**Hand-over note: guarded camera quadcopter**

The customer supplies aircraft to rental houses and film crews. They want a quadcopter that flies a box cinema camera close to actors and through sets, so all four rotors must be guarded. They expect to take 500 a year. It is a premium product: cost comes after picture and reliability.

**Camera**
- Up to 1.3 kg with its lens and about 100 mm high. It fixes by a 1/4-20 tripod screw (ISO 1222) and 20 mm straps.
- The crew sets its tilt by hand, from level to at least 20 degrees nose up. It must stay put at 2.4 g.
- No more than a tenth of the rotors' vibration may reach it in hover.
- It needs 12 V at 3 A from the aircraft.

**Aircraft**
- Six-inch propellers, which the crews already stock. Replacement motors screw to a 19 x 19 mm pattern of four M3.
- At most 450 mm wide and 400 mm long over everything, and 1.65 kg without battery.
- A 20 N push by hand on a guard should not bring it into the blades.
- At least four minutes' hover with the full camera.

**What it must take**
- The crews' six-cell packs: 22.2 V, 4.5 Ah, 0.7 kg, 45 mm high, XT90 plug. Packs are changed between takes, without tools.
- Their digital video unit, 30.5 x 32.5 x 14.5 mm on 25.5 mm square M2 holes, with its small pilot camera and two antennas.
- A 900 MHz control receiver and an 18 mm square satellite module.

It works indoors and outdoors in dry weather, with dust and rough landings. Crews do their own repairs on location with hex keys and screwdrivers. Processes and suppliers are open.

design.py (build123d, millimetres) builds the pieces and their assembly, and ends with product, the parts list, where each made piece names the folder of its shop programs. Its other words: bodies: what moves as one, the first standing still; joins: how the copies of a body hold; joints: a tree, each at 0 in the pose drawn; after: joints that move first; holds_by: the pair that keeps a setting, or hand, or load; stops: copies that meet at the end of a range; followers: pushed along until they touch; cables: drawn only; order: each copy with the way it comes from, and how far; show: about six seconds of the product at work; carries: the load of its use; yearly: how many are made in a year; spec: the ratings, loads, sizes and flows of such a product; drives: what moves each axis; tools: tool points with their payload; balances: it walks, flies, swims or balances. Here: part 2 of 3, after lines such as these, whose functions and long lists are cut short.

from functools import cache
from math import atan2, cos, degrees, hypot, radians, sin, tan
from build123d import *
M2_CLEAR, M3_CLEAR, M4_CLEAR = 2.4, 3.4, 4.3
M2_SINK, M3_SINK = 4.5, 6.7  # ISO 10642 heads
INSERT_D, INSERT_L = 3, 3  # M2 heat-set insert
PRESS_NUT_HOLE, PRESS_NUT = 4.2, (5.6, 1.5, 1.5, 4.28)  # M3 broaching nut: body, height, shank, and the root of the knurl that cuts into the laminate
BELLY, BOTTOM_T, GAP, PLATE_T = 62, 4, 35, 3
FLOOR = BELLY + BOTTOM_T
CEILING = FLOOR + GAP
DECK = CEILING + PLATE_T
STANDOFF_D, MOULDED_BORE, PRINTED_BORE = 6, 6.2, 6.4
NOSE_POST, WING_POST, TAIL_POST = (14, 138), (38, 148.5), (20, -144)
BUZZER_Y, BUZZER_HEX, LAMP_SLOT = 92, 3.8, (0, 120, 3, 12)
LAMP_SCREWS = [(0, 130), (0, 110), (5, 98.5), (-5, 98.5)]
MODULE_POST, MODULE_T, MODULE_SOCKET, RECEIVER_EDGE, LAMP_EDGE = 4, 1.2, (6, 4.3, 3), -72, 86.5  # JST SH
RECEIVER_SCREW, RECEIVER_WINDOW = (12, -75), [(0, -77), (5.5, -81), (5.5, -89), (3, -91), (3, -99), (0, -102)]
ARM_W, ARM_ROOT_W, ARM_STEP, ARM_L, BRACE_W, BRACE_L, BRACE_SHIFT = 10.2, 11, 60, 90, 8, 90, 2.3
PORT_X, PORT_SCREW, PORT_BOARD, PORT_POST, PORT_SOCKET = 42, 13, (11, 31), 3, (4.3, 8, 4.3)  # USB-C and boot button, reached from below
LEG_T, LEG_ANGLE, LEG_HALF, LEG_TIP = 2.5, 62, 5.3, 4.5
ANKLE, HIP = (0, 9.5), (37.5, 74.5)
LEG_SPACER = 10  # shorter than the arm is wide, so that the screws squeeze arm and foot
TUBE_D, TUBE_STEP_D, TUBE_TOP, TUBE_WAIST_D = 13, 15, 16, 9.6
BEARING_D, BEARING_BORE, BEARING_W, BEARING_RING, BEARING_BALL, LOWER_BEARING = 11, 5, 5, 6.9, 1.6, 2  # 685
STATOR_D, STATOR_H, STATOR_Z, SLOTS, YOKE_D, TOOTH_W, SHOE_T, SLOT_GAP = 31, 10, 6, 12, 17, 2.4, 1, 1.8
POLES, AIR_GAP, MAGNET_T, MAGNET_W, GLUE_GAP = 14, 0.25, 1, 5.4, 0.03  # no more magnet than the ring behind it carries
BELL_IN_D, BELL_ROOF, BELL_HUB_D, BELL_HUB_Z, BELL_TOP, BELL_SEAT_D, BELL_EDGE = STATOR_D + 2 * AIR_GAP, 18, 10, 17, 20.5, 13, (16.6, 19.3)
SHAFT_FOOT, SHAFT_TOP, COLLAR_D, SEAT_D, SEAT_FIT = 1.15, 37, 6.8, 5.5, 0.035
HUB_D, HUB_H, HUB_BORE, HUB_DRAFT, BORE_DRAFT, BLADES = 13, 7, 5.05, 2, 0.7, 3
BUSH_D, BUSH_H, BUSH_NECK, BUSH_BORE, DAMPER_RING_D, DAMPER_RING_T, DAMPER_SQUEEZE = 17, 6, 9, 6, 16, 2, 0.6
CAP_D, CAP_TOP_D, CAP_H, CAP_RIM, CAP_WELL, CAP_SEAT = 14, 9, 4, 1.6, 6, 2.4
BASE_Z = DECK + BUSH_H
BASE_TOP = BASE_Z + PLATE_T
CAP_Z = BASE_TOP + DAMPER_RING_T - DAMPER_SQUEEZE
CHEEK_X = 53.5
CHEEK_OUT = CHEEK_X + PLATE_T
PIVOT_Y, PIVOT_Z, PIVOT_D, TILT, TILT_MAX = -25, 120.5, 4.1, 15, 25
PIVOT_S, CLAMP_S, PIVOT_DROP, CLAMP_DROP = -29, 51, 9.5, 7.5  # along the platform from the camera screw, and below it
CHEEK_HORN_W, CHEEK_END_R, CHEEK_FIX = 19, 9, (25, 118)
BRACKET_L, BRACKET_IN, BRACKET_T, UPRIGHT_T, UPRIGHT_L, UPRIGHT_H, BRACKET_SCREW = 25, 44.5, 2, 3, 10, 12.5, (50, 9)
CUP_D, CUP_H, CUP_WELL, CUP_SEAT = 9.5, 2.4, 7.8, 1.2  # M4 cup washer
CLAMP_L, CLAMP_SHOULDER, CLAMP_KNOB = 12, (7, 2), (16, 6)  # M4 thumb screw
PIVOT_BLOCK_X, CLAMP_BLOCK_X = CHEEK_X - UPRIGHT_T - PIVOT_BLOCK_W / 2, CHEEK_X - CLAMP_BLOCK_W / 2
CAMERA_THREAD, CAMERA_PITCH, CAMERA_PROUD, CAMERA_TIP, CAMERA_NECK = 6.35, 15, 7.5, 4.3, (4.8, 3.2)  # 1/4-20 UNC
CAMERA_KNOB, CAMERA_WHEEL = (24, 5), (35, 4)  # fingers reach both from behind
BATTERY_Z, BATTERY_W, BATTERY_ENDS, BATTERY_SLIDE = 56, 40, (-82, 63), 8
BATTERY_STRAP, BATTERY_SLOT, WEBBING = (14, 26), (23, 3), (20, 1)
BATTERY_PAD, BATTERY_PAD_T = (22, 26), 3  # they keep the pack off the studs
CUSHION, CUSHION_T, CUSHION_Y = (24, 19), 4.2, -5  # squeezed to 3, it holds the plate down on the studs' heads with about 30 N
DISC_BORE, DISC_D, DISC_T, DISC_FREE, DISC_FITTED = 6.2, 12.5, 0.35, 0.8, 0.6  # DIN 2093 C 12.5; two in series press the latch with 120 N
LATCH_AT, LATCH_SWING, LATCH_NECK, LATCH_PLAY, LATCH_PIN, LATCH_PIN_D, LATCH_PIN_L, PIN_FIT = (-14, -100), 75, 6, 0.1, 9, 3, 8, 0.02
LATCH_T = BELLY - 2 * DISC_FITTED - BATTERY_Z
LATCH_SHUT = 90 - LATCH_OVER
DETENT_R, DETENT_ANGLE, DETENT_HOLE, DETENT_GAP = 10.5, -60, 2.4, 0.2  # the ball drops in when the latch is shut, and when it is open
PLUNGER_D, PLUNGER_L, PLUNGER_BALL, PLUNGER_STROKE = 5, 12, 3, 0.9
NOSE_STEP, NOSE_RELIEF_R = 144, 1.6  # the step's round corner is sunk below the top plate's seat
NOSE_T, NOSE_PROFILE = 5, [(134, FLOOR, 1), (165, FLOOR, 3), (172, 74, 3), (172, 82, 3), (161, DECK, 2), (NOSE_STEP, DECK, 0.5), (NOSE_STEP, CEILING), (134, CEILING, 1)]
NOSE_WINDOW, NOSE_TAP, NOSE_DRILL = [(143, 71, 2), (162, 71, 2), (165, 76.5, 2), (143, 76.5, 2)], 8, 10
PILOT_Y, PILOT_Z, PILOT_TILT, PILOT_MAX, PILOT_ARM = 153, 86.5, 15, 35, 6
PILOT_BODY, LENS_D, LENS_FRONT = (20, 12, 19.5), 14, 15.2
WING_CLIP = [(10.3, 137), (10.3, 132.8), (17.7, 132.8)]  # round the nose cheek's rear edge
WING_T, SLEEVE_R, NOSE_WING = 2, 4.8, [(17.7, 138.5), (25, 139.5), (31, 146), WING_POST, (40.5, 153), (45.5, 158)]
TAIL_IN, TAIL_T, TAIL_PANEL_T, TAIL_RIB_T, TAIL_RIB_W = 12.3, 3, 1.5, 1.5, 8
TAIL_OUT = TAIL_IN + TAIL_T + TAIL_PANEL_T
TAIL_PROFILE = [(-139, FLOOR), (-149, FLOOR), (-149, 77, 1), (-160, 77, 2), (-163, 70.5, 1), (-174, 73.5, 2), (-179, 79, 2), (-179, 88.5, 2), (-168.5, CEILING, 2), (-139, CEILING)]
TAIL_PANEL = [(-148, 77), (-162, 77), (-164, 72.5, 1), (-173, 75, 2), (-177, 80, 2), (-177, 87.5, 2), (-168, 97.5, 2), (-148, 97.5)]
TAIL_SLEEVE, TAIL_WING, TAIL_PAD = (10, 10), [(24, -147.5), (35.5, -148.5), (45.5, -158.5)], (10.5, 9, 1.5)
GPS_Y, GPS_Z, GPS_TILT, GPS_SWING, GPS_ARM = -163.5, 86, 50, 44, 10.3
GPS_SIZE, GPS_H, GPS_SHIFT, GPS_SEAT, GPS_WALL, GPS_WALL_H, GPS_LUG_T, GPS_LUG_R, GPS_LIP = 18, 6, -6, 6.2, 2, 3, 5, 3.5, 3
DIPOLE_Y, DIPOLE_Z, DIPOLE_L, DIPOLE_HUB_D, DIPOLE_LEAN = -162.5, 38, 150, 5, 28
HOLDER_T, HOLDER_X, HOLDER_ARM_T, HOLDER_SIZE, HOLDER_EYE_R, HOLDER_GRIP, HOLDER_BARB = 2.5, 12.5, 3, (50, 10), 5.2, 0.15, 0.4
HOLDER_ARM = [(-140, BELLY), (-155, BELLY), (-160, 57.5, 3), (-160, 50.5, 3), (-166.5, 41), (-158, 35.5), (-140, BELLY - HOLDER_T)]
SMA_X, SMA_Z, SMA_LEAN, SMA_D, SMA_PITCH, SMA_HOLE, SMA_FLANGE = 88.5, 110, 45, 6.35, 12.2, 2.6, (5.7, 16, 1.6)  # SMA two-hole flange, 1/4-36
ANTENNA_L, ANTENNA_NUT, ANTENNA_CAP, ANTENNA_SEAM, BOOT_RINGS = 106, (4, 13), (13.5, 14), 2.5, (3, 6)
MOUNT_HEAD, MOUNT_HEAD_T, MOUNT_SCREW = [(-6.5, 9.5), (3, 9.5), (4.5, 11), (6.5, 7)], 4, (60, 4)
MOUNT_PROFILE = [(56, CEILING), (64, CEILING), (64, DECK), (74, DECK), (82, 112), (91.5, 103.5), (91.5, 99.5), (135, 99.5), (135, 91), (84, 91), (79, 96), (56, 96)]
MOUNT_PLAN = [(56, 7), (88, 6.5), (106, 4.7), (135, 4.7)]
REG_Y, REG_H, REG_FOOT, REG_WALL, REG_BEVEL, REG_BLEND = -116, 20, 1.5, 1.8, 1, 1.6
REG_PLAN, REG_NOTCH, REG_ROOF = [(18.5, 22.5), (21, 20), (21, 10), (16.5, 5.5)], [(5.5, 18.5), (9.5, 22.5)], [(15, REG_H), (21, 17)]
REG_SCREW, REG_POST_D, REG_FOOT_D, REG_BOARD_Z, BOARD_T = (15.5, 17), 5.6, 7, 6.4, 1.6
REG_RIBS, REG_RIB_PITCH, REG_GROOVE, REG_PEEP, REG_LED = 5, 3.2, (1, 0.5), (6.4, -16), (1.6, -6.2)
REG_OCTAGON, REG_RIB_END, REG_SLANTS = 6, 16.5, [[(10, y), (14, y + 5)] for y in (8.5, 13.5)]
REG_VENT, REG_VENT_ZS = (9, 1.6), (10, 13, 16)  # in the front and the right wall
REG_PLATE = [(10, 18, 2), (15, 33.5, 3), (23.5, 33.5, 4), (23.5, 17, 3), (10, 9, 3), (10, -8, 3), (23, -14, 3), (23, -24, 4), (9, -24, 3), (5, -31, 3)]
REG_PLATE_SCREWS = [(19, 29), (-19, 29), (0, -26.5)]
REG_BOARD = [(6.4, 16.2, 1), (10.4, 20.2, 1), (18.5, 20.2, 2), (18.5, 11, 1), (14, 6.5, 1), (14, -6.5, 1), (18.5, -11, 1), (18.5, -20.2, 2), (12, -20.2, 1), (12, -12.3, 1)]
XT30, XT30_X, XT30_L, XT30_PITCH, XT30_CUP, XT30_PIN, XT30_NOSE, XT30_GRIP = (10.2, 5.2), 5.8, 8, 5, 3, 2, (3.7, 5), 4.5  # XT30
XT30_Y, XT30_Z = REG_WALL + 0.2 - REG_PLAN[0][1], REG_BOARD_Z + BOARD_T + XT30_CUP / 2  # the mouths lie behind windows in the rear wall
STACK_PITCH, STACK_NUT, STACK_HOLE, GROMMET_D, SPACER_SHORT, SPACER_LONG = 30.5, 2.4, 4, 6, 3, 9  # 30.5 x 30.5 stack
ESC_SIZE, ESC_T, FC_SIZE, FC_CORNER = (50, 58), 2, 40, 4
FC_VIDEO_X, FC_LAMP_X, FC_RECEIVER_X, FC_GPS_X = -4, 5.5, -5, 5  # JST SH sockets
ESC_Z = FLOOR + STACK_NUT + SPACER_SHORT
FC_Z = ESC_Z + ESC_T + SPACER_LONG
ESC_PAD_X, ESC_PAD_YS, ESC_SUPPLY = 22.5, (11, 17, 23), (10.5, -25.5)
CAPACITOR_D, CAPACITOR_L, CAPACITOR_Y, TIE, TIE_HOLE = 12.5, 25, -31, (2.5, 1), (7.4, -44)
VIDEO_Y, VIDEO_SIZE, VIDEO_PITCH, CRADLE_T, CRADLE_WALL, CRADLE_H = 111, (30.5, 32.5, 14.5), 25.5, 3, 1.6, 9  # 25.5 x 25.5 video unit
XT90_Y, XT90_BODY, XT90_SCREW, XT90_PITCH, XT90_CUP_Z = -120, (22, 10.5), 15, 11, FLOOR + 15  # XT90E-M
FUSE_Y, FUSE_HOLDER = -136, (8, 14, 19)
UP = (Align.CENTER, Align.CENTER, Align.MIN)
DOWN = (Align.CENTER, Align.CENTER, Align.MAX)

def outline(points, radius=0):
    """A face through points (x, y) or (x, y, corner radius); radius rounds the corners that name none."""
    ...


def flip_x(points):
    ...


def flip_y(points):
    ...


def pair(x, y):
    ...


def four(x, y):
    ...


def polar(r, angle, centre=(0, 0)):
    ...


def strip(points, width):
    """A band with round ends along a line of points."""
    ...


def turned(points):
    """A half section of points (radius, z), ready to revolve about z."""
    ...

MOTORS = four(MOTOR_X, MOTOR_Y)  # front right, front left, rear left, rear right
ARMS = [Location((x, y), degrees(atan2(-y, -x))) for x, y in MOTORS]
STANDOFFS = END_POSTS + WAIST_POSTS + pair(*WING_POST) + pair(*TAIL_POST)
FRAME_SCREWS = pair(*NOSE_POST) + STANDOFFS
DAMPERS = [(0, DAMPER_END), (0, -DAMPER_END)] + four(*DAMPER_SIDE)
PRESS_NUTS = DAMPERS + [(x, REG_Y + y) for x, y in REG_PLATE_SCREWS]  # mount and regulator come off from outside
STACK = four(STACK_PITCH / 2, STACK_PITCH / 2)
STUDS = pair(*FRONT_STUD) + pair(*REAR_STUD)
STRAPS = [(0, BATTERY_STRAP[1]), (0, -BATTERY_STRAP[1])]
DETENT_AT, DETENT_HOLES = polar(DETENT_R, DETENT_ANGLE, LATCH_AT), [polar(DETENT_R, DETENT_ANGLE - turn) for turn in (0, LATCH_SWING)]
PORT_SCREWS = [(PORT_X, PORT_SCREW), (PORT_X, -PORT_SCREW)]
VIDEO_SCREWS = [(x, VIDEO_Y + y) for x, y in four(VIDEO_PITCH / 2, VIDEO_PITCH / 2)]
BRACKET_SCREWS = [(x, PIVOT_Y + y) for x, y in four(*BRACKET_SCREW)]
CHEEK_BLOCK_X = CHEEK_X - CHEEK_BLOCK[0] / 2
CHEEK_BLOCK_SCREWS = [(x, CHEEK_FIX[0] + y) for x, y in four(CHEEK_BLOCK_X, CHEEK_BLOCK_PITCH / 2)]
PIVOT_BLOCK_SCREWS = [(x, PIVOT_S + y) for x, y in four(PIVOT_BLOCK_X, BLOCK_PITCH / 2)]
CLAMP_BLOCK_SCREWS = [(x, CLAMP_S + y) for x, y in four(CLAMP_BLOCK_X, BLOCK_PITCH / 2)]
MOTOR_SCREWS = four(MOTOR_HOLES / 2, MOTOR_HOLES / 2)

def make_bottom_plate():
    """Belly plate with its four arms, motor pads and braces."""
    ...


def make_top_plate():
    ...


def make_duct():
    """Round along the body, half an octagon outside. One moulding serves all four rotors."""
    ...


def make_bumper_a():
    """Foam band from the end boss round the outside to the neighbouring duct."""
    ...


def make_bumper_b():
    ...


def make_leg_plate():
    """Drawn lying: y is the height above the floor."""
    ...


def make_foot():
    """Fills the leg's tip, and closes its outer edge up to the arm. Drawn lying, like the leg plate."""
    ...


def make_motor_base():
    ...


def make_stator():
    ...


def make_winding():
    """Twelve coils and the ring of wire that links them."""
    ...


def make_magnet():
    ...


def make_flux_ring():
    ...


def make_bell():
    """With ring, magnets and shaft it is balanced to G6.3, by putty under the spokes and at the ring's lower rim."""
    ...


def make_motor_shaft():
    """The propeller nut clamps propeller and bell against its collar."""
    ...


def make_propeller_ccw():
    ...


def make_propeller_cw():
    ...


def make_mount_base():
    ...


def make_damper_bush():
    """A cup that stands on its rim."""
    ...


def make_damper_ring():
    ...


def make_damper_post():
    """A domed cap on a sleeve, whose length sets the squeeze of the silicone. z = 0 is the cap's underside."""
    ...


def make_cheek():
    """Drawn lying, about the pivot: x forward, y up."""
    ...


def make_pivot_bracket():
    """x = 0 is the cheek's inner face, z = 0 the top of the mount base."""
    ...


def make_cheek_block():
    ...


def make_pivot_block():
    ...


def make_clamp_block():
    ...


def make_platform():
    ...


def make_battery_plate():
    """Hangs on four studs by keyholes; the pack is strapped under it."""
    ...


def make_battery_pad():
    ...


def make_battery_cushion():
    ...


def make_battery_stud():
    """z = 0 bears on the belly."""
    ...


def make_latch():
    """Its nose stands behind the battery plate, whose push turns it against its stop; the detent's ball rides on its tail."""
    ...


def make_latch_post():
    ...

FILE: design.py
# ---------------------------------------------------------------- nose, tail and antennas
def make_nose_cheek():
    """Drawn lying: x forward, y up."""
    with BuildPart() as cheek:
        with BuildSketch():
            add(outline(NOSE_PROFILE))
            with Locations((NOSE_STEP - NOSE_RELIEF_R, CEILING)):
                Circle(NOSE_RELIEF_R, mode=Mode.SUBTRACT)
            add(outline(NOSE_WINDOW), mode=Mode.SUBTRACT)
            SlotArc(Edge.make_circle(PILOT_ARM, Plane(origin=(PILOT_Y, PILOT_Z)), 270, 270 + PILOT_MAX), 2.3, mode=Mode.SUBTRACT)
        extrude(amount=NOSE_T / 2, both=True)
        with Locations((PILOT_Y, PILOT_Z)):
            Hole(2.1 / 2)
        with Locations(Location((NOSE_POST[1], CEILING, 0), (-90, 0, 0)), Location((NOSE_POST[1], FLOOR, 0), (90, 0, 0))):
            Hole(3 / 2, NOSE_TAP)
            Hole(2.5 / 2, NOSE_DRILL)
    return cheek.part


def make_nose_wing():
    """Closes the bay between nose cheek and duct; turned over, it fits the other side."""
    with BuildPart() as wing:
        with BuildSketch():
            add(strip(WING_CLIP + NOSE_WING, WING_T))
            with Locations(WING_POST):
                Circle(SLEEVE_R)
                Circle(PRINTED_BORE / 2, mode=Mode.SUBTRACT)
        extrude(amount=GAP / 2, both=True)
    return wing.part


@cache
def make_tail_cheek_right():
    face = TAIL_IN + TAIL_T
    track = Edge.make_circle(GPS_ARM, Plane(origin=(GPS_Y, GPS_Z)), 180 + GPS_TILT - GPS_SWING, 180 + GPS_TILT)
    with BuildPart() as cheek:
        extrude(Plane.YZ.offset(TAIL_IN) * outline(TAIL_PROFILE), TAIL_T)
        extrude(Plane.YZ.offset(face) * outline(TAIL_PANEL), TAIL_PANEL_T)
        extrude(Plane.YZ.offset(TAIL_OUT) * strip([(TAIL_POST[1] - 4, GPS_Z), (GPS_Y, GPS_Z)], TAIL_RIB_W), TAIL_RIB_T)
        with BuildSketch(Plane.XY.offset(FLOOR)):
            with Locations(TAIL_POST):
                RectangleRounded(*TAIL_SLEEVE, 1.5)
            add(strip(TAIL_WING, WING_T))
        extrude(amount=GAP)
        with BuildSketch(Plane.XZ.offset(-TAIL_POST[1])):  # the rib runs on round the post
            with Locations((face + TAIL_PAD[0] / 2, GPS_Z)):
                RectangleRounded(*TAIL_PAD)
        extrude(amount=TAIL_SLEEVE[1] / 2 + TAIL_RIB_T)
        with Locations((*TAIL_POST, CEILING)):
            Hole(PRINTED_BORE / 2)
        with BuildSketch(Plane.YZ.offset(TAIL_IN)):
            SlotArc(track, M2_CLEAR)
            with Locations((GPS_Y, GPS_Z)):
                Circle(2.2 / 2)
        extrude(amount=TAIL_T + TAIL_PANEL_T, mode=Mode.SUBTRACT)
        with Locations(Location((TAIL_OUT + TAIL_RIB_T, GPS_Y, GPS_Z), (0, 90, 0))):
            Hole(5.4 / 2, TAIL_RIB_T)
    return cheek.part


def make_tail_cheek_left():
    with BuildPart() as cheek:
        add(mirror(make_tail_cheek_right(), Plane.YZ, mode=Mode.PRIVATE))
    return cheek.part


def make_gps_holder():
    """About its pivot; z is the way the module looks."""
    pocket, floor = GPS_SIZE + 0.4, GPS_SEAT - GPS_WALL
    lug = [(GPS_LUG_R, floor), (GPS_LUG_R, -GPS_LUG_R, 3), (-GPS_ARM - GPS_LUG_R, -GPS_LUG_R, 3), (-GPS_ARM - GPS_LUG_R - 2, floor)]
    with BuildPart() as holder:
        with BuildSketch(Plane.XY.offset(floor)):
            with Locations((0, GPS_SHIFT)):
                RectangleRounded(2 * TAIL_IN, pocket + 2 * GPS_WALL, 1.5)
        extrude(amount=GPS_WALL + GPS_WALL_H)
        with Locations((0, GPS_SHIFT - pocket / 2 - GPS_WALL, floor)):  # the lip that a finger tilts it by
            Box(2 * TAIL_IN, 2 * GPS_LIP, GPS_WALL + 1, align=UP)
        for x in (-TAIL_IN, TAIL_IN - GPS_LUG_T):
            extrude(Plane.YZ.offset(x) * outline(lug), GPS_LUG_T)
        with Locations((0, GPS_SHIFT, GPS_SEAT)):
            Box(pocket, pocket, GPS_H, align=UP, mode=Mode.SUBTRACT)
            Box(7, 2 * pocket, GPS_H, align=UP, mode=Mode.SUBTRACT)  # for the harness and a fingernail
        with Locations(*[Location((0, y, 0), (0, 90, 0)) for y in (0, -GPS_ARM)]):
            Hole(INSERT_D / 2)
    return holder.part


def make_dipole_holder():
    eye = (DIPOLE_Y, DIPOLE_Z)
    with BuildPart() as holder:
        with BuildSketch(Plane.XY.offset(BELLY)):
            with Locations((0, TAIL_POST[1])):
                RectangleRounded(*HOLDER_SIZE, 4)
        extrude(amount=-HOLDER_T)
        with BuildSketch(*[Plane.YZ.offset(s * HOLDER_X) for s in (1, -1)]):
            add(outline(HOLDER_ARM))
            with Locations(eye):
                Circle(HOLDER_EYE_R)
                Circle(DIPOLE_HUB_D / 2 - HOLDER_GRIP, mode=Mode.SUBTRACT)
            with Locations(Location(eye, 270 - DIPOLE_LEAN)):  # the mouth that the antenna snaps through
                mouth = [(0, DIPOLE_HUB_D / 2 - HOLDER_BARB), (3, DIPOLE_HUB_D / 2 - HOLDER_BARB), (HOLDER_EYE_R + 1, DIPOLE_HUB_D / 2 + 0.6)]
                add(outline(mouth + flip_y(mouth)), mode=Mode.SUBTRACT)
        extrude(amount=HOLDER_ARM_T / 2, both=True)
        with Locations(*[(x, y, BELLY) for x, y in pair(*TAIL_POST)]):
            Hole(M3_CLEAR / 2, HOLDER_T)
    return holder.part


SMA = Location((SMA_X, 0, SMA_Z), (0, SMA_LEAN, 0))


def make_antenna_mount():
    """Hangs under the top plate, carries an SMA socket, and its tongue keeps two ducts apart."""
    with BuildPart() as mount:
        extrude(Plane.XZ * outline(MOUNT_PROFILE), 10, both=True)
        extrude(outline(MOUNT_PLAN + flip_y(MOUNT_PLAN)), 2 * SMA_Z, mode=Mode.INTERSECT)
        extrude(Plane(SMA) * outline(MOUNT_HEAD + flip_y(MOUNT_HEAD), 1), -MOUNT_HEAD_T)
        with Locations(SMA):
            with Locations((0, 0, -MOUNT_HEAD_T)):
                Box(SMA_FLANGE[0] + 0.5, 2 * SMA_FLANGE[1], 30, align=DOWN, mode=Mode.SUBTRACT)
            Hole(SMA_D / 2 + 0.15, MOUNT_HEAD_T)
            with GridLocations(0, SMA_PITCH, 1, 2):
                Hole(INSERT_D / 2, MOUNT_HEAD_T)
        with Locations(*[(MOUNT_SCREW[0], s * MOUNT_SCREW[1], CEILING) for s in (1, -1)]):
            Hole(INSERT_D / 2, 6)
    return mount.part


def make_video_cradle():
    width, length, _ = VIDEO_SIZE
    with BuildPart() as cradle:
        with BuildSketch():
            RectangleRounded(width + 0.4 + 2 * CRADLE_WALL, length + 0.4 + 2 * CRADLE_WALL, 3)
            RectangleRounded(VIDEO_PITCH - 6, VIDEO_PITCH - 6, 3, mode=Mode.SUBTRACT)
        extrude(amount=CRADLE_H)
        with BuildSketch(Plane.XY.offset(CRADLE_T)):
            RectangleRounded(width + 0.4, length + 0.4, 1.5)
            Rectangle(2 * width, VIDEO_PITCH - 6)
            Rectangle(VIDEO_PITCH - 6, 2 * length)
        extrude(amount=CRADLE_H, mode=Mode.SUBTRACT)
        with GridLocations(VIDEO_PITCH, VIDEO_PITCH, 2, 2):
            Hole(M2_CLEAR / 2)
    return cradle.part


# ---------------------------------------------------------------- regulator and boards
def regulator_plan(inset=0):
    right = REG_NOTCH + REG_PLAN + flip_y(REG_PLAN)
    with BuildSketch() as plan:
        add(outline(right + flip_x(right), 0 if inset else REG_BLEND))
        if inset:
            offset(amount=-inset, kind=Kind.INTERSECTION)
    return plan.face()


def regulator_roof(drop=0):
    right = [(x, z - drop) for x, z in REG_ROOF] + [(REG_ROOF[-1][0], 0)]
    return Plane.XZ * outline(right + flip_x(right))


def make_regulator_plate():
    with BuildPart() as plate:
        extrude(outline(REG_PLATE + flip_x(REG_PLATE)), PLATE_T)
        with Locations(*[(x, y, PLATE_T) for x, y in REG_PLATE_SCREWS]):
            CounterSinkHole(M3_CLEAR / 2, M3_SINK / 2, counter_sink_angle=90)
        with Locations(*[Location((x, y, 0), (180, 0, 0)) for x, y in four(*REG_SCREW)]):
            CounterSinkHole(M2_CLEAR / 2, M2_SINK / 2, counter_sink_angle=90)
    return plate.part


def make_regulator_case():
    end, board_top = REG_PLAN[0][1], REG_BOARD_Z + BOARD_T
    with BuildPart() as room:
        extrude(regulator_plan(REG_WALL), REG_H)
        extrude(regulator_roof(REG_WALL + 0.4), end, both=True, mode=Mode.INTERSECT)
        with Locations(*[(x, y, board_top) for x, y in four(*REG_SCREW)]):
            Cylinder(REG_POST_D / 2 + 0.4, REG_H, align=UP, mode=Mode.SUBTRACT)
    with BuildPart() as case:
        extrude(Pos(0, 0, REG_FOOT) * regulator_plan(), REG_H)
        extrude(regulator_roof(), end, both=True, mode=Mode.INTERSECT)
        roof = [f for f in case.faces() if f.normal_at().Z > 0.5]
        chamfer([e for f in roof for e in f.edges() if sum(e in other.edges() for other in roof) == 1], REG_BEVEL)
        add(room.part, mode=Mode.SUBTRACT)
        with BuildSketch(Plane.XY.offset(REG_H)):  # ribs round an octagon
            with GridLocations(REG_RIB_PITCH, 0, REG_RIBS - 2, 1):
                Rectangle(REG_GROOVE[0], 2 * REG_RIB_END)
            Rectangle(2 * REG_OCTAGON, 2 * (REG_OCTAGON + REG_GROOVE[0]), mode=Mode.SUBTRACT)
            RegularPolygon(REG_OCTAGON, 8, major_radius=False, rotation=22.5)
            RegularPolygon(REG_OCTAGON - REG_GROOVE[0], 8, major_radius=False, rotation=22.5, mode=Mode.SUBTRACT)
            x = REG_RIB_PITCH * (REG_RIBS - 1) / 2
            rib = [(x, REG_RIB_END), (x, x), (x + REG_RIB_PITCH, x - REG_RIB_PITCH)]
            for line in [rib + flip_y(rib)] + REG_SLANTS + [flip_y(slant) for slant in REG_SLANTS]:
                add([strip(line, REG_GROOVE[0]), strip(flip_x(line), REG_GROOVE[0])])
        extrude(amount=-REG_GROOVE[1], mode=Mode.SUBTRACT)
        with BuildSketch(Plane.XZ.offset(-REG_NOTCH[0][1]), Plane.YZ.offset(REG_PLAN[-1][0])):
            with Locations(*[(0, z) for z in REG_VENT_ZS]):
                SlotOverall(*REG_VENT)
        extrude(amount=REG_WALL + 0.2, both=True, mode=Mode.SUBTRACT)
        for mouth, lamp in zip(pair(*REG_PEEP), pair(*REG_LED)):  # each hole looks at its lamp
            with Locations(Plane((*mouth, REG_H), z_dir=Vector(*mouth, REG_H) - Vector(*lamp, board_top))):
                Cylinder(0.7, 9, mode=Mode.SUBTRACT)
        with Locations(*[(x, y, XT30_Z) for x, y in pair(XT30_X, -end)]):
            Box(XT30[0] + 0.4, 3 * REG_WALL, XT30[1] + 0.4, mode=Mode.SUBTRACT)
        with Locations(*[Location((x, y, board_top), (180, 0, 0)) for x, y in four(*REG_SCREW)]):
            Hole(INSERT_D / 2, 6)
    return case.part


def make_regulator_tray():
    with BuildPart() as tray:
        extrude(Pos(0, 0, REG_FOOT) * regulator_plan(REG_WALL + 0.2), REG_WALL)
        with Locations(*four(*REG_SCREW)):
            Cylinder(REG_FOOT_D / 2, REG_FOOT, align=UP)
            Cylinder(REG_POST_D / 2, REG_BOARD_Z, align=UP)
            Hole(M2_CLEAR / 2)
        with Locations(*[(x, y + XT30_L / 2 - 0.2, REG_FOOT) for x, y in pair(XT30_X, XT30_Y)]):  # the connectors lie on these
            Box(XT30[0] - 0.2, XT30_L - 0.4, XT30_Z - XT30[1] / 2 - REG_FOOT, align=UP)
        with GridLocations(5, 0, 4, 1):  # air inlets
            Box(2, 20, REG_H, mode=Mode.SUBTRACT)
    return tray.part


def make_regulator_board():
    with BuildPart() as board:
        extrude(outline(REG_BOARD + flip_x(REG_BOARD)), BOARD_T)
        with Locations(*four(*REG_SCREW)):
            Hole(2.2 / 2)
    return board.part


def make_flight_controller():
    with BuildPart() as board:
        with BuildSketch():
            RectangleRounded(FC_SIZE, FC_SIZE, FC_CORNER)
        extrude(amount=BOARD_T)
        with Locations(*STACK):
            Hole(STACK_HOLE / 2)
    return board.part


# ---------------------------------------------------------------- bought parts
def hex_socket(top, across, depth):
    with BuildPart() as socket:
        with BuildSketch(Plane.XY.offset(top)):
            RegularPolygon(across / 2, 6, major_radius=False)
        extrude(amount=-depth)
    return socket.part


@cache
def make_button_screw(d, length):
    head, high, key = {3: (5.7, 1.65, 2), 4: (7.6, 2.2, 2.5)}[d]  # ISO 7380
    with BuildPart() as screw:
        revolve(turned([(0, -length), (d / 2 - 0.35, -length), (d / 2, 0.35 - length), (d / 2, 0), (head / 2, 0), (head / 2, 0.15 * high), (0.43 * head, 0.52 * high), (0.23 * head, high), (0, high)]), Axis.Z)
        add(hex_socket(high, key, 0.65 * high), mode=Mode.SUBTRACT)
    return screw.part


@cache
def make_sunk_screw(d, length):
    head, key = {2: (M2_SINK, 1.3), 3: (M3_SINK, 2)}[d]  # ISO 10642
    with BuildPart() as screw:
        revolve(turned([(0, -length), (0.4 * d, -length), (d / 2, 0.1 * d - length), (d / 2, (d - head) / 2), (head / 2, 0), (0, 0)]), Axis.Z)
        add(hex_socket(0, key, 0.4 * d), mode=Mode.SUBTRACT)
    return screw.part


@cache
def make_small_screw(length):
    with BuildPart() as screw:  # ISO 7045 M2
        revolve(turned([(0, -length), (0.75, -length), (1, 0.25 - length), (1, 0), (2, 0), (2, 0.7), (1.2, 1.6), (0, 1.6)]), Axis.Z)
        with Locations(*[Location((0, 0, 1.6), (0, 0, turn)) for turn in (0, 90)]):
            Box(2, 0.5, 1, align=DOWN, mode=Mode.SUBTRACT)
    return screw.part


@cache
def make_nut(d, across, high, collar=0, flange=0):
    with BuildPart() as nut:
        with BuildSketch():
            RegularPolygon(across / 2, 6, major_radius=False)
        extrude(amount=high)
        if collar:
            Cylinder(0.46 * across, high + collar, align=UP)
        if flange:
            revolve(turned([(0, 0), (flange / 2, 0), (flange / 2, 0.8), (across / 2 - 0.2, 1.6), (0, 1.6)]), Axis.Z)
        Hole(d / 2)
    return nut.part


@cache
def make_sleeve(bore, d, length):
    """Washers, spacers, standoffs and bearing rings."""
    with BuildPart() as sleeve:
        Cylinder(d / 2, length, align=UP)
        Hole(bore / 2)
    return sleeve.part


def ball_track(play=0):
    return Pos(0, 0, BEARING_W / 2) * Solid.make_torus((BEARING_RING + BEARING_BALL) / 2 - 0.2, BEARING_BALL / 2 + play)


def make_outer_ring():
    """With its shields and its row of balls."""
    with BuildPart() as ring:
        add(make_sleeve(BEARING_RING + 0.1, BEARING_D, BEARING_W))
        add(ball_track())
    return ring.part


def make_inner_ring():
    with BuildPart() as ring:
        add(make_sleeve(BEARING_BORE, BEARING_RING, BEARING_W))
        add(ball_track(0.03), mode=Mode.SUBTRACT)
    return ring.part


def make_cup_washer():
    with BuildPart() as washer:
        revolve(turned([(M4_CLEAR / 2, 0), (CUP_D / 2, 0), (CUP_D / 2, CUP_H - 0.5), (CUP_D / 2 - 0.5, CUP_H), (CUP_WELL / 2, CUP_H), (CUP_WELL / 2, CUP_SEAT), (M4_CLEAR / 2, CUP_SEAT)]), Axis.Z)
    return washer.part


def make_grommet(board, above):
    """Its waist lines the board's hole; z = 0 is the board's underside."""
    with BuildPart() as grommet:
        revolve(turned([(1.5, -SPACER_SHORT), (GROMMET_D / 2, -SPACER_SHORT, 0.8), (GROMMET_D / 2, 0), (STACK_HOLE / 2, 0), (STACK_HOLE / 2, board), (GROMMET_D / 2, board),
                        (GROMMET_D / 2, board + above, 0.8), (1.5, board + above)]), Axis.Z)
    return grommet.part


def make_disc_spring():
    """At its free height; z = 0 is its inner edge."""
    with BuildPart() as spring:
        revolve(turned([(DISC_BORE / 2, 0), (DISC_BORE / 2, DISC_T), (DISC_D / 2, DISC_FREE), (DISC_D / 2, DISC_FREE - DISC_T)]), Axis.Z)
    return spring.part


def make_plunger():
    """Its mouth is at z = 0 and looks up; the spring inside is not drawn."""
    r = PLUNGER_BALL / 2
    with BuildPart() as plunger:
        Cylinder(PLUNGER_D / 2, PLUNGER_L, align=DOWN)
        chamfer(plunger.edges().filter_by(GeomType.CIRCLE), 0.4)
        Hole(r - 0.04, PLUNGER_L / 2)
        with Locations((0, 0, -0.2)):
            Hole(r + 0.05, PLUNGER_L / 2)
        with Locations((0, 0, -PLUNGER_L)):
            Box(PLUNGER_D, 0.8, 0.9, align=UP, mode=Mode.SUBTRACT)
    return plunger.part


def make_plunger_ball():
    with BuildPart() as ball:
        with Locations((0, 0, PLUNGER_STROKE - PLUNGER_BALL / 2)):
            Sphere(PLUNGER_BALL / 2)
    return ball.part


def make_battery_strap():
    """Through two slots and round a pad; z = 0 is the plate's underside."""
    (wide, thick), span, high = WEBBING, 2 * BATTERY_STRAP[0] - BATTERY_SLOT[1], PLATE_T + BATTERY_PAD_T
    with BuildPart() as strap:
        with BuildSketch(Plane.XZ):
            with Locations((0, PLATE_T - high / 2)):
                RectangleRounded(span + 2 * thick, high + 2 * thick, thick)
                Rectangle(span, high, mode=Mode.SUBTRACT)
        extrude(amount=wide / 2, both=True)
    return strap.part


def make_press_nut():
    body, high, shank, knurl = PRESS_NUT
    with BuildPart() as nut:
        Cylinder(body / 2, high, align=UP)
        Cylinder(knurl / 2, shank, align=DOWN)
        Hole(3 / 2)
    return nut.part


def make_insert():
    with BuildPart() as insert:
        Cylinder(INSERT_D / 2, INSERT_L, align=DOWN)
        Hole(2 / 2)
    return insert.part


def make_o_ring(bore, cord):
    with BuildPart() as ring:
        Torus((bore + cord) / 2, cord / 2)
    return ring.part


def make_dowel():
    with BuildPart() as dowel:
        Cylinder(LATCH_PIN_D / 2, LATCH_PIN_L, align=UP)
        chamfer(dowel.edges().filter_by(GeomType.CIRCLE), 0.3)
    return dowel.part


def knurled(d, high):
    with BuildPart() as disc:
        Cylinder(d / 2, high, align=DOWN)
        with PolarLocations(d / 2, round(d)):
            Cylinder(0.7, high, align=DOWN, mode=Mode.SUBTRACT)
    return disc.part


def make_camera_screw():
    """z = 0 is the platform's underside."""
    top, r, foot = PLATE_T + CAMERA_PROUD, CAMERA_THREAD / 2, -CAMERA_WHEEL[1]
    tip, neck = top - CAMERA_TIP, CAMERA_NECK[0] / 2
    with BuildPart() as screw:
        revolve(turned([(0, foot), (r, foot), (r, tip - CAMERA_NECK[1]), (neck, tip - CAMERA_NECK[1]), (neck, tip), (r, tip), (r, top, 0.4), (0, top)]), Axis.Z)
        add(Pos(0, 0, foot) * knurled(*CAMERA_KNOB))
    return screw.part


def make_lock_wheel():
    with BuildPart() as wheel:
        add(knurled(*CAMERA_WHEEL))
        Hole(CAMERA_THREAD / 2)
    return wheel.part


def make_clamp_screw():
    """A thumb screw, whose shoulder stands in its cup washer; z = 0 is the shoulder's underside."""
    shoulder, high = CLAMP_SHOULDER[0] / 2, CLAMP_SHOULDER[1]
    with BuildPart() as screw:
        revolve(turned([(0, -CLAMP_L), (1.65, -CLAMP_L), (2, 0.35 - CLAMP_L), (2, 0), (shoulder, 0), (shoulder, high), (0, high)]), Axis.Z)
        add(Pos(0, 0, high + CLAMP_KNOB[1]) * knurled(*CLAMP_KNOB))
    return screw.part


def make_speed_controller():
    with BuildPart() as esc:
        with BuildSketch():
            RectangleRounded(*ESC_SIZE, 3)
        extrude(amount=ESC_T)
        with GridLocations(6, 7, 4, 3):  # low-side transistors
            Box(5, 6, 1, align=DOWN)
        with Locations((0, 0, ESC_T)):
            with GridLocations(6, 7, 4, 3):  # high-side transistors
                Box(5, 6, 1, align=UP)
            with Locations(*[p for y in ESC_PAD_YS for p in four(ESC_PAD_X, y)]):
                Box(4, 4.5, 0.3, align=UP)
            with Locations(*pair(*ESC_SUPPLY)):
                Box(9, 6, 0.3, align=UP)
            with Locations((-ESC_PAD_X, 0)):  # harness socket
                Box(4.5, 10, 3, align=UP)
            with Locations(*[(x, 23) for x in (-12, -4, 4, 12)]):  # one controller for each motor
                Box(5, 5, 1, align=UP)
        with Locations(*STACK):
            Hole(STACK_HOLE / 2)
    return esc.part


def make_heat_sink():
    with BuildPart() as sink:
        Box(23.5, 30, 3.5, align=UP)
        with Locations((0, 0, 1.2)):
            with GridLocations(3.2, 0, 7, 1):
                Box(1.8, 30, 3, align=UP, mode=Mode.SUBTRACT)
    return sink.part


def make_capacitor():
    """Lies along -y on z = 0; its leads lie on the speed controller's supply pads."""
    lead_z = ESC_Z + ESC_T + 0.3 + 0.4 - FLOOR
    with BuildPart() as capacitor:
        with Locations(Location((0, 0, CAPACITOR_D / 2), (90, 0, 0))):
            Cylinder(CAPACITOR_D / 2, CAPACITOR_L, align=UP)
        fillet(capacitor.edges().filter_by(GeomType.CIRCLE), 0.8)
        lead = [(2.5, -1), (2.5, 1), (7, 4), (7, 7)]
        for points in (lead, flip_x(lead)):
            extrude(Pos(0, 0, lead_z) * strip(points, 0.8), 0.4, both=True)
    return capacitor.part


def make_battery_socket():
    """z = 0 is the underside of its flange; the pack's plug comes from below."""
    with BuildPart() as socket:
        with BuildSketch(Plane.XY.offset(-BOTTOM_T)):
            RectangleRounded(*XT90_BODY, 2)
        extrude(amount=16)
        with BuildSketch():
            SlotCenterToCenter(2 * XT90_SCREW, 8)
        extrude(amount=4)
        with BuildSketch(Plane.XY.offset(-BOTTOM_T)):
            RectangleRounded(XT90_BODY[0] - 2, XT90_BODY[1] - 2, 1)
        extrude(amount=10, mode=Mode.SUBTRACT)
        with Locations(*[(x, y, 1 - BOTTOM_T) for x, y in pair(XT90_PITCH / 2, 0)]):
            Cylinder(2.25, 20, align=UP)
        with Locations(*pair(XT90_SCREW, 0)):
            Hole(3 / 2)
    return socket.part

def make_fuse_holder():
    """A mini blade fuse stands under its cap."""
    with BuildPart() as holder:
        with BuildSketch():
            RectangleRounded(*FUSE_HOLDER[:2], 2)
        extrude(amount=FUSE_HOLDER[2])
        fillet(holder.edges().group_by(Axis.Z)[-1], 1)
    return holder.part


def make_usb_port():
    """Stands on the bay's floor (z = 0); its USB-C socket and boot button look down through the belly."""
    with BuildPart() as port:
        with Locations((0, 0, PORT_POST)):
            Box(*PORT_BOARD, MODULE_T, align=UP)
        with Locations((0, 0, PORT_POST + MODULE_T)):
            Box(*PORT_SOCKET, align=UP)
        with BuildSketch(Plane.XY.offset(PORT_POST)):
            with Locations((0, -3)):
                SlotOverall(8.9, 3.2, rotation=90)
                SlotOverall(8.3, 2.6, rotation=90, mode=Mode.SUBTRACT)
            with Locations((0, 6)):
                Circle(1.7)
        extrude(amount=-PORT_POST - BOTTOM_T)
        with GridLocations(0, 2 * PORT_SCREW, 1, 2):
            Cylinder(2.5, PORT_POST, align=UP)
            Hole(1)
    return port.part


def xt30_nose():
    """Keyed by a round lobe, which is minus, and a square one, which is plus; drawn in x and z."""
    with BuildSketch() as nose:
        Rectangle(XT30_PITCH, XT30_PIN / 2)
        with Locations((-XT30_PITCH / 2, 0)):
            Circle(XT30_NOSE[0] / 2)
        with Locations((XT30_PITCH / 2, 0)):
            RectangleRounded(XT30_NOSE[0], XT30_NOSE[0], 0.4)
    return Plane.XZ * nose.face()


def xt30_poles(y):
    return Locations(*[Location((x, y, 0), (-90, 0, 0)) for x, _ in pair(XT30_PITCH / 2, 0)])


def xt30_body(start, end):
    with BuildPart() as body:
        with BuildSketch(Plane.XZ.offset(-start)):
            RectangleRounded(*XT30, 0.8)
        extrude(amount=start - end)
    return body.part


def make_xt30_inlet():
    """Shrouded pins; the mouth is at y = 0 and looks aft."""
    with BuildPart() as inlet:
        add(xt30_body(0, XT30_L))
        extrude(xt30_nose(), XT30_NOSE[1], dir=(0, 1, 0), mode=Mode.SUBTRACT)
        with xt30_poles(0.5):
            Cylinder(XT30_PIN / 2, XT30_NOSE[1], align=UP)
        with xt30_poles(XT30_L):
            Cylinder(XT30_CUP / 2, 4, align=UP)
    return inlet.part


def make_xt30_outlet():
    """The live side has the sleeves; the mouth is at y = 0 and looks aft."""
    with BuildPart() as outlet:
        add(xt30_body(XT30_NOSE[1], XT30_L))
        extrude(xt30_nose(), XT30_NOSE[1], dir=(0, 1, 0))
        with xt30_poles(0):
            Cylinder(XT30_PIN / 2, XT30_NOSE[1], align=UP, mode=Mode.SUBTRACT)
        with xt30_poles(XT30_L):
            Cylinder(XT30_CUP / 2, 4, align=UP)
    return outlet.part


def make_xt30_plug():
    """On the live lead, so it has sleeves too."""
    with BuildPart() as plug:
        add(xt30_body(-XT30_GRIP, 0))
        extrude(xt30_nose(), XT30_NOSE[1], dir=(0, 1, 0))
        with xt30_poles(0):
            Cylinder(XT30_PIN / 2, XT30_NOSE[1], align=UP, mode=Mode.SUBTRACT)
    return plug.part


def make_cable_tie():
    """Over the capacitor, through the belly and under it; z = 0 is the bay's floor."""
    r, (wide, thick) = CAPACITOR_D / 2, TIE
    with BuildPart() as tie:
        with BuildSketch(Plane.XZ):
            for grow, mode in ((thick, Mode.ADD), (0, Mode.SUBTRACT)):
                with Locations((0, r)):
                    Circle(r + grow, mode=mode)
                    Rectangle(2 * (r + grow), r + BOTTOM_T + grow, align=(Align.CENTER, Align.MAX), mode=mode)
        extrude(amount=wide / 2, both=True)
        with Locations((0, 0, CAPACITOR_D)):
            Box(5, 4.7, 3.6, align=UP)
    return tie.part


def make_video_unit():
    with BuildPart() as unit:
        with BuildSketch():
            RectangleRounded(*VIDEO_SIZE[:2], 2)
        extrude(amount=VIDEO_SIZE[2])
        with Locations((0, 0, VIDEO_SIZE[2])):
            with GridLocations(3, 0, 7, 1):
                Box(1.2, 22, 0.6, align=DOWN, mode=Mode.SUBTRACT)
        with GridLocations(VIDEO_PITCH, VIDEO_PITCH, 2, 2):
            Cylinder(1, 5, align=UP, mode=Mode.SUBTRACT)
    return unit.part


def make_pilot_camera():
    with BuildPart() as camera:
        Box(*PILOT_BODY)
        fillet(camera.edges().filter_by(Axis.Y), 2.5)
        with Locations(Rot(-90, 0, 0)):
            Cylinder(LENS_D / 2 - 1.5, LENS_FRONT, align=UP)
            with Locations((0, 0, LENS_FRONT)):
                Cylinder(LENS_D / 2, 5, align=DOWN)
                Cone(LENS_D / 2 - 3, LENS_D / 2 - 1.5, 0.8, align=DOWN, mode=Mode.SUBTRACT)
        with Locations(*[Location((s * PILOT_BODY[0] / 2, 0, z), (0, s * 90, 0)) for s in (1, -1) for z in (0, -PILOT_ARM)]):
            Hole(1, 4.5)
    return camera.part


def make_gps_module():
    with BuildPart() as module:
        with BuildSketch():
            RectangleRounded(GPS_SIZE, GPS_SIZE, 1.2)
        extrude(amount=GPS_H)
        chamfer(module.edges().group_by(Axis.Z)[-1], 0.6)
    return module.part


def make_receiver():
    """Hangs from the top plate (z = 0) on two posts."""
    with BuildPart() as receiver:
        with Locations((0, RECEIVER_EDGE - 11, -MODULE_POST)):
            Box(30, 22, MODULE_T, align=DOWN)
            Box(12, 12, 1.8, align=UP)
        with Locations((FC_RECEIVER_X, RECEIVER_EDGE - MODULE_SOCKET[1] / 2, -MODULE_POST - MODULE_T)):
            Box(*MODULE_SOCKET, align=DOWN)
        with Locations(*pair(*RECEIVER_SCREW)):
            Cylinder(2.5, MODULE_POST, align=DOWN)
            Hole(1, 6)
    return receiver.part


def make_lamp_board():
    with BuildPart() as lamp:
        with Locations((0, LAMP_EDGE, -MODULE_POST)):
            Box(18, 47, MODULE_T, align=(Align.CENTER, Align.MIN, Align.MAX))
        with Locations((FC_LAMP_X, LAMP_EDGE + MODULE_SOCKET[1] / 2, -MODULE_POST - MODULE_T)):
            Box(*MODULE_SOCKET, align=DOWN)
        with Locations((0, BUZZER_Y, -MODULE_POST)):
            Cylinder(4.3, 3.5, align=UP)
        with Locations((*LAMP_SLOT[:2], -MODULE_POST)):
            with GridLocations(0, 6, 1, 2):
                Box(5, 5, 1.6, align=UP)
        with Locations(*LAMP_SCREWS):
            Cylinder(2.5, MODULE_POST, align=DOWN)
            Hole(1, 6)
    return lamp.part


def make_sma_socket():
    """z = 0 is the flange's front."""
    with BuildPart() as socket:
        with BuildSketch():
            SlotOverall(SMA_FLANGE[1], SMA_FLANGE[0], rotation=90)
        extrude(amount=-SMA_FLANGE[2])
        Cylinder(SMA_D / 2, MOUNT_HEAD_T + ANTENNA_NUT[0] + 4.5, align=UP)
        Cylinder(1.8, 6, align=DOWN)
        with GridLocations(0, SMA_PITCH, 1, 2):
            Hole(SMA_HOLE / 2)
    return socket.part


def make_antenna_nut():
    with BuildPart() as nut:
        with BuildSketch(Plane.XY.offset(ANTENNA_NUT[0] + 2)):
            RegularPolygon(4, 6, major_radius=False, rotation=30)
        extrude(amount=ANTENNA_NUT[1] - ANTENNA_NUT[0] - 2)
        with Locations((0, 0, ANTENNA_NUT[0])):
            Cylinder(3.9, 2, align=UP)
            Cylinder(SMA_D / 2, 4.5, align=UP, mode=Mode.SUBTRACT)
    return nut.part


def make_video_antenna():
    root, cap, neck = ANTENNA_NUT[1], ANTENNA_CAP[0] / 2, ANTENNA_L - ANTENNA_CAP[1]
    with BuildPart() as antenna:
        revolve(turned([(0, root), (3, root), (2.8, root + 9), (2.4, root + 10), (2.1, root + 22), (1.7, root + 24), (1.7, neck - 2), (2.4, neck - 1.5), (2.4, neck),
                        (cap, neck, 1.5), (cap - 0.8, ANTENNA_L, 1.5), (0, ANTENNA_L)]), Axis.Z)
        for r, z in [(cap, neck + ANTENNA_SEAM)] + [(3, root + ring) for ring in BOOT_RINGS]:
            with Locations((0, 0, z)):
                Torus(r, 0.4, mode=Mode.SUBTRACT)
    return antenna.part


def make_dipole():
    """Along x; its stem points to +z."""
    half, hub = DIPOLE_L / 2, DIPOLE_HUB_D / 2
    right = [(HOLDER_X + 3, hub), (HOLDER_X + 7, 1.3), (HOLDER_X + 7, 0.8), (half - 13, 0.8), (half - 12, 1.8), (half, 1.6, 1), (half, 0)]
    with BuildPart() as dipole:
        revolve(outline(right + flip_x(right)), Axis.X)
        stem = [(7, 0), (7, 2), (2, 2, 4), (1.8, 15)]
        extrude(Plane.XZ * outline(stem + flip_x(stem)), 1.8, both=True)
    return dipole.part


# ---------------------------------------------------------------- places
FLIP = Rot(180, 0, 0)
SIDES = [Rot(0, 0, 0), Rot(0, 0, 180)]  # right, left
SIDEWAYS = Location(Plane.YZ)  # a piece drawn lying, stood up along the aircraft
STATORS = [arm * Pos(0, 0, FLOOR) for arm in ARMS]
ROTORS = [Location((x, y, FLOOR), 90 if x * y > 0 else -90) for x, y in MOTORS]
DUCTS = [Location((x, y, CEILING), 0 if x > 0 else 180) for x, y in MOTORS]
LEGS = [arm * Rot(90, 0, 0) for arm in ARMS]
BEARING_ZS = (LOWER_BEARING, TUBE_TOP - BEARING_W)
PIVOT = Pos(0, PIVOT_Y, PIVOT_Z)
TABLE = PIVOT * Rot(TILT, 0, 0) * Pos(0, -PIVOT_S, PIVOT_DROP)  # the platform's underside at the camera screw
CHEEK_SCREWS = [PIVOT, TABLE * Pos(0, CLAMP_S, -CLAMP_DROP), Pos(0, *CHEEK_FIX)]
PILOT = Location((0, PILOT_Y, PILOT_Z), (PILOT_TILT, 0, 0))
PILOT_SCREWS = [PILOT, PILOT * Pos(0, 0, -PILOT_ARM)]
DIPOLE = Location((0, DIPOLE_Y, DIPOLE_Z), (-DIPOLE_LEAN, 0, 0))
GPS = Location((0, GPS_Y, GPS_Z), (GPS_TILT, 0, 0))
GPS_SCREWS = [GPS, GPS * Pos(0, -GPS_ARM, 0)]
REGULATOR = Pos(0, REG_Y, DECK + PLATE_T)
XT30S = [REGULATOR * Location((x, XT30_Y, XT30_Z), (0, turn, 0)) for x, turn in ((XT30_X, 0), (-XT30_X, 180))]  # the inlet is turned over: both have plus outboard
LATCH = Pos(*LATCH_AT, BATTERY_Z)
PLUNGER = Pos(*DETENT_AT, BATTERY_Z + LATCH_T + DETENT_GAP) * FLIP
SMAS = [side * SMA for side in SIDES]
SMA_SCREWS = [place * Pos(0, s * SMA_PITCH / 2, 0) for place in SMAS for s in (1, -1)]


def at(points, z, frame=Location()):
    return [frame * Pos(x, y, z) for x, y in points]


def under(points, z, frame=Location()):
    return [place * FLIP for place in at(points, z, frame)]


def outward(frames, x):
    """On both sides of each frame, at x, with z pointing out: right, left, right, left."""
    return [frame * Location((s * x, 0, 0), (0, s * 90, 0)) for frame in frames for s in (1, -1)]


def copies(piece, places):
    return [place * piece for place in places]


if __name__ == "__main__":
    standoff, spacer = make_sleeve(3, STANDOFF_D, GAP), make_sleeve(3, STANDOFF_D, LEG_SPACER)
    insert, locknut, nut = make_insert(), make_nut(3, 5.5, 2.4, 1.6), make_nut(3, 5.5, STACK_NUT)
    assembly = Compound(children=[
        Pos(0, 0, BELLY) * make_bottom_plate(),  # Bottom plate-1
        Pos(0, 0, CEILING) * make_top_plate(),  # Top plate-1
        *copies(make_press_nut(), under(PRESS_NUTS, CEILING)),  # Press nut
        *copies(standoff, at(STANDOFFS, FLOOR)),  # Standoff
        *copies(make_button_screw(3, 8), at(FRAME_SCREWS, DECK)),  # Deck screw
        *copies(make_button_screw(3, 10), under(FRAME_SCREWS[:-2], BELLY)),  # Belly screw
        *copies(make_button_screw(3, 12), under(FRAME_SCREWS[-2:], BELLY - HOLDER_T)),  # Tail screw
        *copies(make_duct(), DUCTS),  # Duct
        *copies(make_bumper_a(), DUCTS[0::2]),  # Bumper A
        *copies(make_bumper_b(), DUCTS[1::2]),  # Bumper B
        *copies(make_leg_plate(), [leg * Pos(0, 0, z) for leg in LEGS for z in (ARM_W / 2, -ARM_W / 2 - LEG_T)]),  # Leg plate
        *copies(make_foot(), LEGS),  # Foot
        *copies(spacer, [place for leg in LEGS for place in at([ANKLE, HIP], ARM_W / 2 - LEG_SPACER, leg)]),  # Leg spacer
        *copies(make_button_screw(3, 6), [place for leg in LEGS for place in at([ANKLE, HIP], ARM_W / 2 + LEG_T, leg) + under([ANKLE, HIP], -ARM_W / 2 - LEG_T, leg)]),  # Leg screw
        *copies(make_motor_base(), STATORS),  # Motor base
        *copies(make_button_screw(3, 8), [place for arm in ARMS for place in under(MOTOR_SCREWS, BELLY, arm)]),  # Motor screw
        *copies(make_stator(), [place * Pos(0, 0, STATOR_Z) for place in STATORS]),  # Stator
        *copies(make_winding(), [place * Pos(0, 0, STATOR_Z) for place in STATORS]),  # Winding
        *copies(make_outer_ring(), [place * Pos(0, 0, z) for place in STATORS for z in BEARING_ZS]),  # Bearing outer ring
        *copies(make_inner_ring(), [place * Pos(0, 0, z) for place in ROTORS for z in BEARING_ZS]),  # Bearing inner ring
        *copies(make_motor_shaft(), ROTORS),  # Motor shaft
        *copies(make_bell(), ROTORS),  # Bell
        *copies(make_flux_ring(), ROTORS),  # Flux ring
        *copies(make_magnet(), [place * Location((0, 0, STATOR_Z), k * 360 / POLES) for place in ROTORS for k in range(POLES)]),  # Magnet
        *copies(make_o_ring(5, 1), [place * Pos(0, 0, (SHAFT_FOOT + LOWER_BEARING) / 2) for place in ROTORS]),  # Shaft O-ring
        *copies(make_sleeve(3.2, 7, 0.5), [place * Pos(0, 0, SHAFT_FOOT - 0.5) for place in ROTORS]),  # Shaft washer
        *copies(make_button_screw(3, 6), [place * Pos(0, 0, SHAFT_FOOT - 0.5) * FLIP for place in ROTORS]),  # Shaft screw
        *copies(make_propeller_cw(), [place * Pos(0, 0, BELL_TOP) for place in ROTORS[0::2]]),  # Propeller CW
        *copies(make_propeller_ccw(), [place * Pos(0, 0, BELL_TOP) for place in ROTORS[1::2]]),  # Propeller CCW
        *copies(make_nut(5, 8, 5.2, 2, 11), [place * Pos(0, 0, BELL_TOP + HUB_H) for place in ROTORS]),  # Propeller nut
        Pos(0, 0, BASE_Z) * make_mount_base(),  # Mount base-1
        *copies(make_damper_bush(), at(DAMPERS, DECK)),  # Damper bush
        *copies(make_damper_ring(), at(DAMPERS, BASE_TOP - DAMPER_SQUEEZE / 2)),  # Damper ring
        *copies(make_damper_post(), at(DAMPERS, CAP_Z)),  # Damper post
        *copies(make_button_screw(3, 18), at(DAMPERS, CAP_Z + CAP_SEAT)),  # Damper screw
        *copies(make_pivot_bracket(), [Pos(0, PIVOT_Y, BASE_TOP) * side * Pos(CHEEK_X, 0, 0) for side in SIDES]),  # Pivot bracket
        *copies(make_button_screw(3, 8), at(BRACKET_SCREWS, BASE_TOP + BRACKET_T)),  # Bracket screw
        *copies(make_press_nut(), under(BRACKET_SCREWS, BASE_Z)),  # Bracket nut
        *copies(make_cheek_block(), at(pair(CHEEK_BLOCK_X, CHEEK_FIX[0]), BASE_TOP)),  # Cheek block
        *copies(make_button_screw(3, 8), under(CHEEK_BLOCK_SCREWS, BASE_Z)),  # Block screw
        *copies(make_cheek(), [PIVOT * Pos(x, 0, 0) * SIDEWAYS for x in (CHEEK_X, -CHEEK_OUT)]),  # Cheek
        *copies(make_cup_washer(), outward(CHEEK_SCREWS, CHEEK_OUT)),  # Cheek washer
        *copies(make_button_screw(4, 14), outward(CHEEK_SCREWS[:1], CHEEK_OUT + CUP_SEAT)),  # Pivot screw
        *copies(make_clamp_screw(), outward(CHEEK_SCREWS[1:2], CHEEK_OUT + CUP_SEAT)),  # Clamp screw
        *copies(make_button_screw(4, 12), outward(CHEEK_SCREWS[2:], CHEEK_OUT + CUP_SEAT)),  # Cheek screw
        TABLE * make_platform(),  # Platform-1
        *copies(make_pivot_block(), [place * SIDEWAYS for place in at(pair(PIVOT_BLOCK_X, PIVOT_S), -PIVOT_DROP, TABLE)]),  # Pivot block
        *copies(make_clamp_block(), [place * SIDEWAYS for place in at(pair(CLAMP_BLOCK_X, CLAMP_S), -CLAMP_DROP, TABLE)]),  # Clamp block
        *copies(make_sunk_screw(3, 8), at(PIVOT_BLOCK_SCREWS, PLATE_T, TABLE)),  # Platform rear screw
        *copies(make_button_screw(3, 8), at(CLAMP_BLOCK_SCREWS, PLATE_T, TABLE)),  # Platform front screw
        TABLE * make_camera_screw(),  # Camera screw-1
        TABLE * make_lock_wheel(),  # Lock wheel-1
        Pos(0, 0, BATTERY_Z) * make_battery_plate(),  # Battery plate-1
        *copies(make_battery_pad(), at(STRAPS, BATTERY_Z - BATTERY_PAD_T)),  # Battery pad
        *copies(make_battery_strap(), at(STRAPS, BATTERY_Z)),  # Battery strap
        Pos(0, CUSHION_Y, BELLY - CUSHION_T) * make_battery_cushion(),  # Battery cushion-1
        *copies(make_battery_stud(), at(STUDS, BELLY)),  # Battery stud
        LATCH * make_latch(),  # Latch-1
        Pos(*LATCH_AT, BELLY) * make_latch_post(),  # Latch post-1
        *copies(make_disc_spring(), [Location((*LATCH_AT, BELLY - DISC_FITTED), (turn, 0, 0)) for turn in (180, 0)]),  # Latch spring
        LATCH * Pos(*polar(LATCH_PIN, LATCH_SHUT), LATCH_T / 4) * make_dowel(),  # Latch pin-1
        PLUNGER * make_plunger(),  # Detent-1
        PLUNGER * make_plunger_ball(),  # Detent ball-1
        *copies(make_button_screw(3, 8), at(STUDS + [LATCH_AT], FLOOR)),  # Stud screw
        *copies(make_nose_cheek(), [Pos(x, 0, 0) * SIDEWAYS for x, _ in pair(*NOSE_POST)]),  # Nose cheek
        *copies(make_nose_wing(), [Location((0, 0, FLOOR + GAP / 2), (0, turn, 0)) for turn in (0, 180)]),  # Nose wing
        PILOT * make_pilot_camera(),  # Pilot camera-1
        *copies(make_sleeve(2.2, 5, NOSE_POST[0] - NOSE_T / 2 - PILOT_BODY[0] / 2), outward(PILOT_SCREWS, PILOT_BODY[0] / 2)),  # Pilot camera spacer
        *copies(make_small_screw(10), outward(PILOT_SCREWS, NOSE_POST[0] + NOSE_T / 2)),  # Pilot camera screw
        make_tail_cheek_right(),  # Tail cheek right-1
        make_tail_cheek_left(),  # Tail cheek left-1
        GPS * make_gps_holder(),  # GPS holder-1
        GPS * Pos(0, GPS_SHIFT, GPS_SEAT) * make_gps_module(),  # GPS module-1
        *copies(insert, outward(GPS_SCREWS, TAIL_IN)),  # GPS insert
        *copies(make_sleeve(2.2, 5, 0.3), outward(GPS_SCREWS, TAIL_OUT)),  # GPS washer
        *copies(make_sleeve(2.2, 5, 0.5), outward(GPS_SCREWS, TAIL_OUT + 0.3)),  # GPS spring washer
        *copies(make_small_screw(8), outward(GPS_SCREWS, TAIL_OUT + 0.8)),  # GPS screw
        make_dipole_holder(),  # Dipole holder-1
        DIPOLE * make_dipole(),  # Dipole-1
        *copies(make_antenna_mount(), SIDES),  # Antenna mount
        *copies(insert, at(four(*MOUNT_SCREW), CEILING)),  # Mount insert
        *copies(make_sunk_screw(2, 6), at(four(*MOUNT_SCREW), DECK)),  # Mount screw
        *copies(make_sma_socket(), [place * Pos(0, 0, -MOUNT_HEAD_T) for place in SMAS]),  # SMA socket
        *copies(make_small_screw(5), [place * Pos(0, 0, -MOUNT_HEAD_T - SMA_FLANGE[2]) * FLIP for place in SMA_SCREWS]),  # SMA screw
        *copies(insert, [place * Pos(0, 0, -MOUNT_HEAD_T) * FLIP for place in SMA_SCREWS]),  # SMA insert
        *copies(make_antenna_nut(), SMAS),  # Antenna nut
        *copies(make_video_antenna(), SMAS),  # Video antenna
        Pos(0, REG_Y, DECK) * make_regulator_plate(),  # Regulator plate-1
        REGULATOR * make_regulator_tray(),  # Regulator tray-1
        REGULATOR * Pos(0, 0, REG_BOARD_Z) * make_regulator_board(),  # Regulator board-1
        REGULATOR * make_regulator_case(),  # Regulator case-1
        *copies(insert, under(four(*REG_SCREW), REG_BOARD_Z + BOARD_T, REGULATOR)),  # Case insert
        *copies(make_sunk_screw(2, 16), under(four(*REG_SCREW), -PLATE_T, REGULATOR)),  # Case screw
        *copies(make_sunk_screw(3, 8), at(REG_PLATE_SCREWS, 0, REGULATOR)),  # Regulator screw
        XT30S[0] * make_xt30_outlet(),  # XT30 outlet-1
        XT30S[1] * make_xt30_inlet(),  # XT30 inlet-1
        XT30S[1] * make_xt30_plug(),  # XT30 plug-1
        *copies(make_button_screw(3, 30), under(STACK, BELLY)),  # Stack screw
        *copies(nut, at(STACK, FLOOR)),  # Stack nut
        *copies(make_grommet(BOARD_T, SPACER_SHORT), at(STACK, FC_Z)),  # Short grommet
        *copies(make_grommet(ESC_T, SPACER_LONG - SPACER_SHORT), at(STACK, ESC_Z)),  # Long grommet
        *copies(locknut, at(STACK, FC_Z + BOARD_T + SPACER_SHORT)),  # Stack locknut
        Pos(0, 0, ESC_Z) * make_speed_controller(),  # Speed controller-1
        Pos(0, 0, ESC_Z + ESC_T + 1) * make_heat_sink(),  # Heat sink-1
        Pos(0, 0, FC_Z) * make_flight_controller(),  # Flight controller-1
        Pos(0, CAPACITOR_Y, FLOOR) * make_capacitor(),  # Capacitor-1
        Pos(0, TIE_HOLE[1], FLOOR) * make_cable_tie(),  # Cable tie-1
        Pos(0, XT90_Y, FLOOR) * make_battery_socket(),  # Battery socket-1
        *copies(make_button_screw(3, 8), under(pair(XT90_SCREW, XT90_Y), BELLY)),  # Socket screw
        Pos(-XT90_PITCH / 2, FUSE_Y, FLOOR) * make_fuse_holder(),  # Fuse holder-1
        Pos(PORT_X, 0, FLOOR) * make_usb_port(),  # USB port-1
        *copies(make_small_screw(8), under(PORT_SCREWS, BELLY)),  # Port screw
        Pos(0, VIDEO_Y, FLOOR) * make_video_cradle(),  # Video cradle-1
        Pos(0, VIDEO_Y, FLOOR + CRADLE_T) * make_video_unit(),  # Video unit-1
        *copies(make_small_screw(10), under(VIDEO_SCREWS, BELLY)),  # Video screw
        Pos(0, 0, CEILING) * make_receiver(),  # Receiver-1
        Pos(0, 0, CEILING) * make_lamp_board(),  # Lamp board-1
        *copies(make_small_screw(8), at(LAMP_SCREWS + pair(*RECEIVER_SCREW), DECK)),  # Module screw
    ])

# ---------------------------------------------------------------- product
CARBON = "carbon fibre"  # cut with its fibres at 45 degrees, close to the run of arms and braces
LAMINATE = "phenolic laminate"
PRINTED = "PA12"
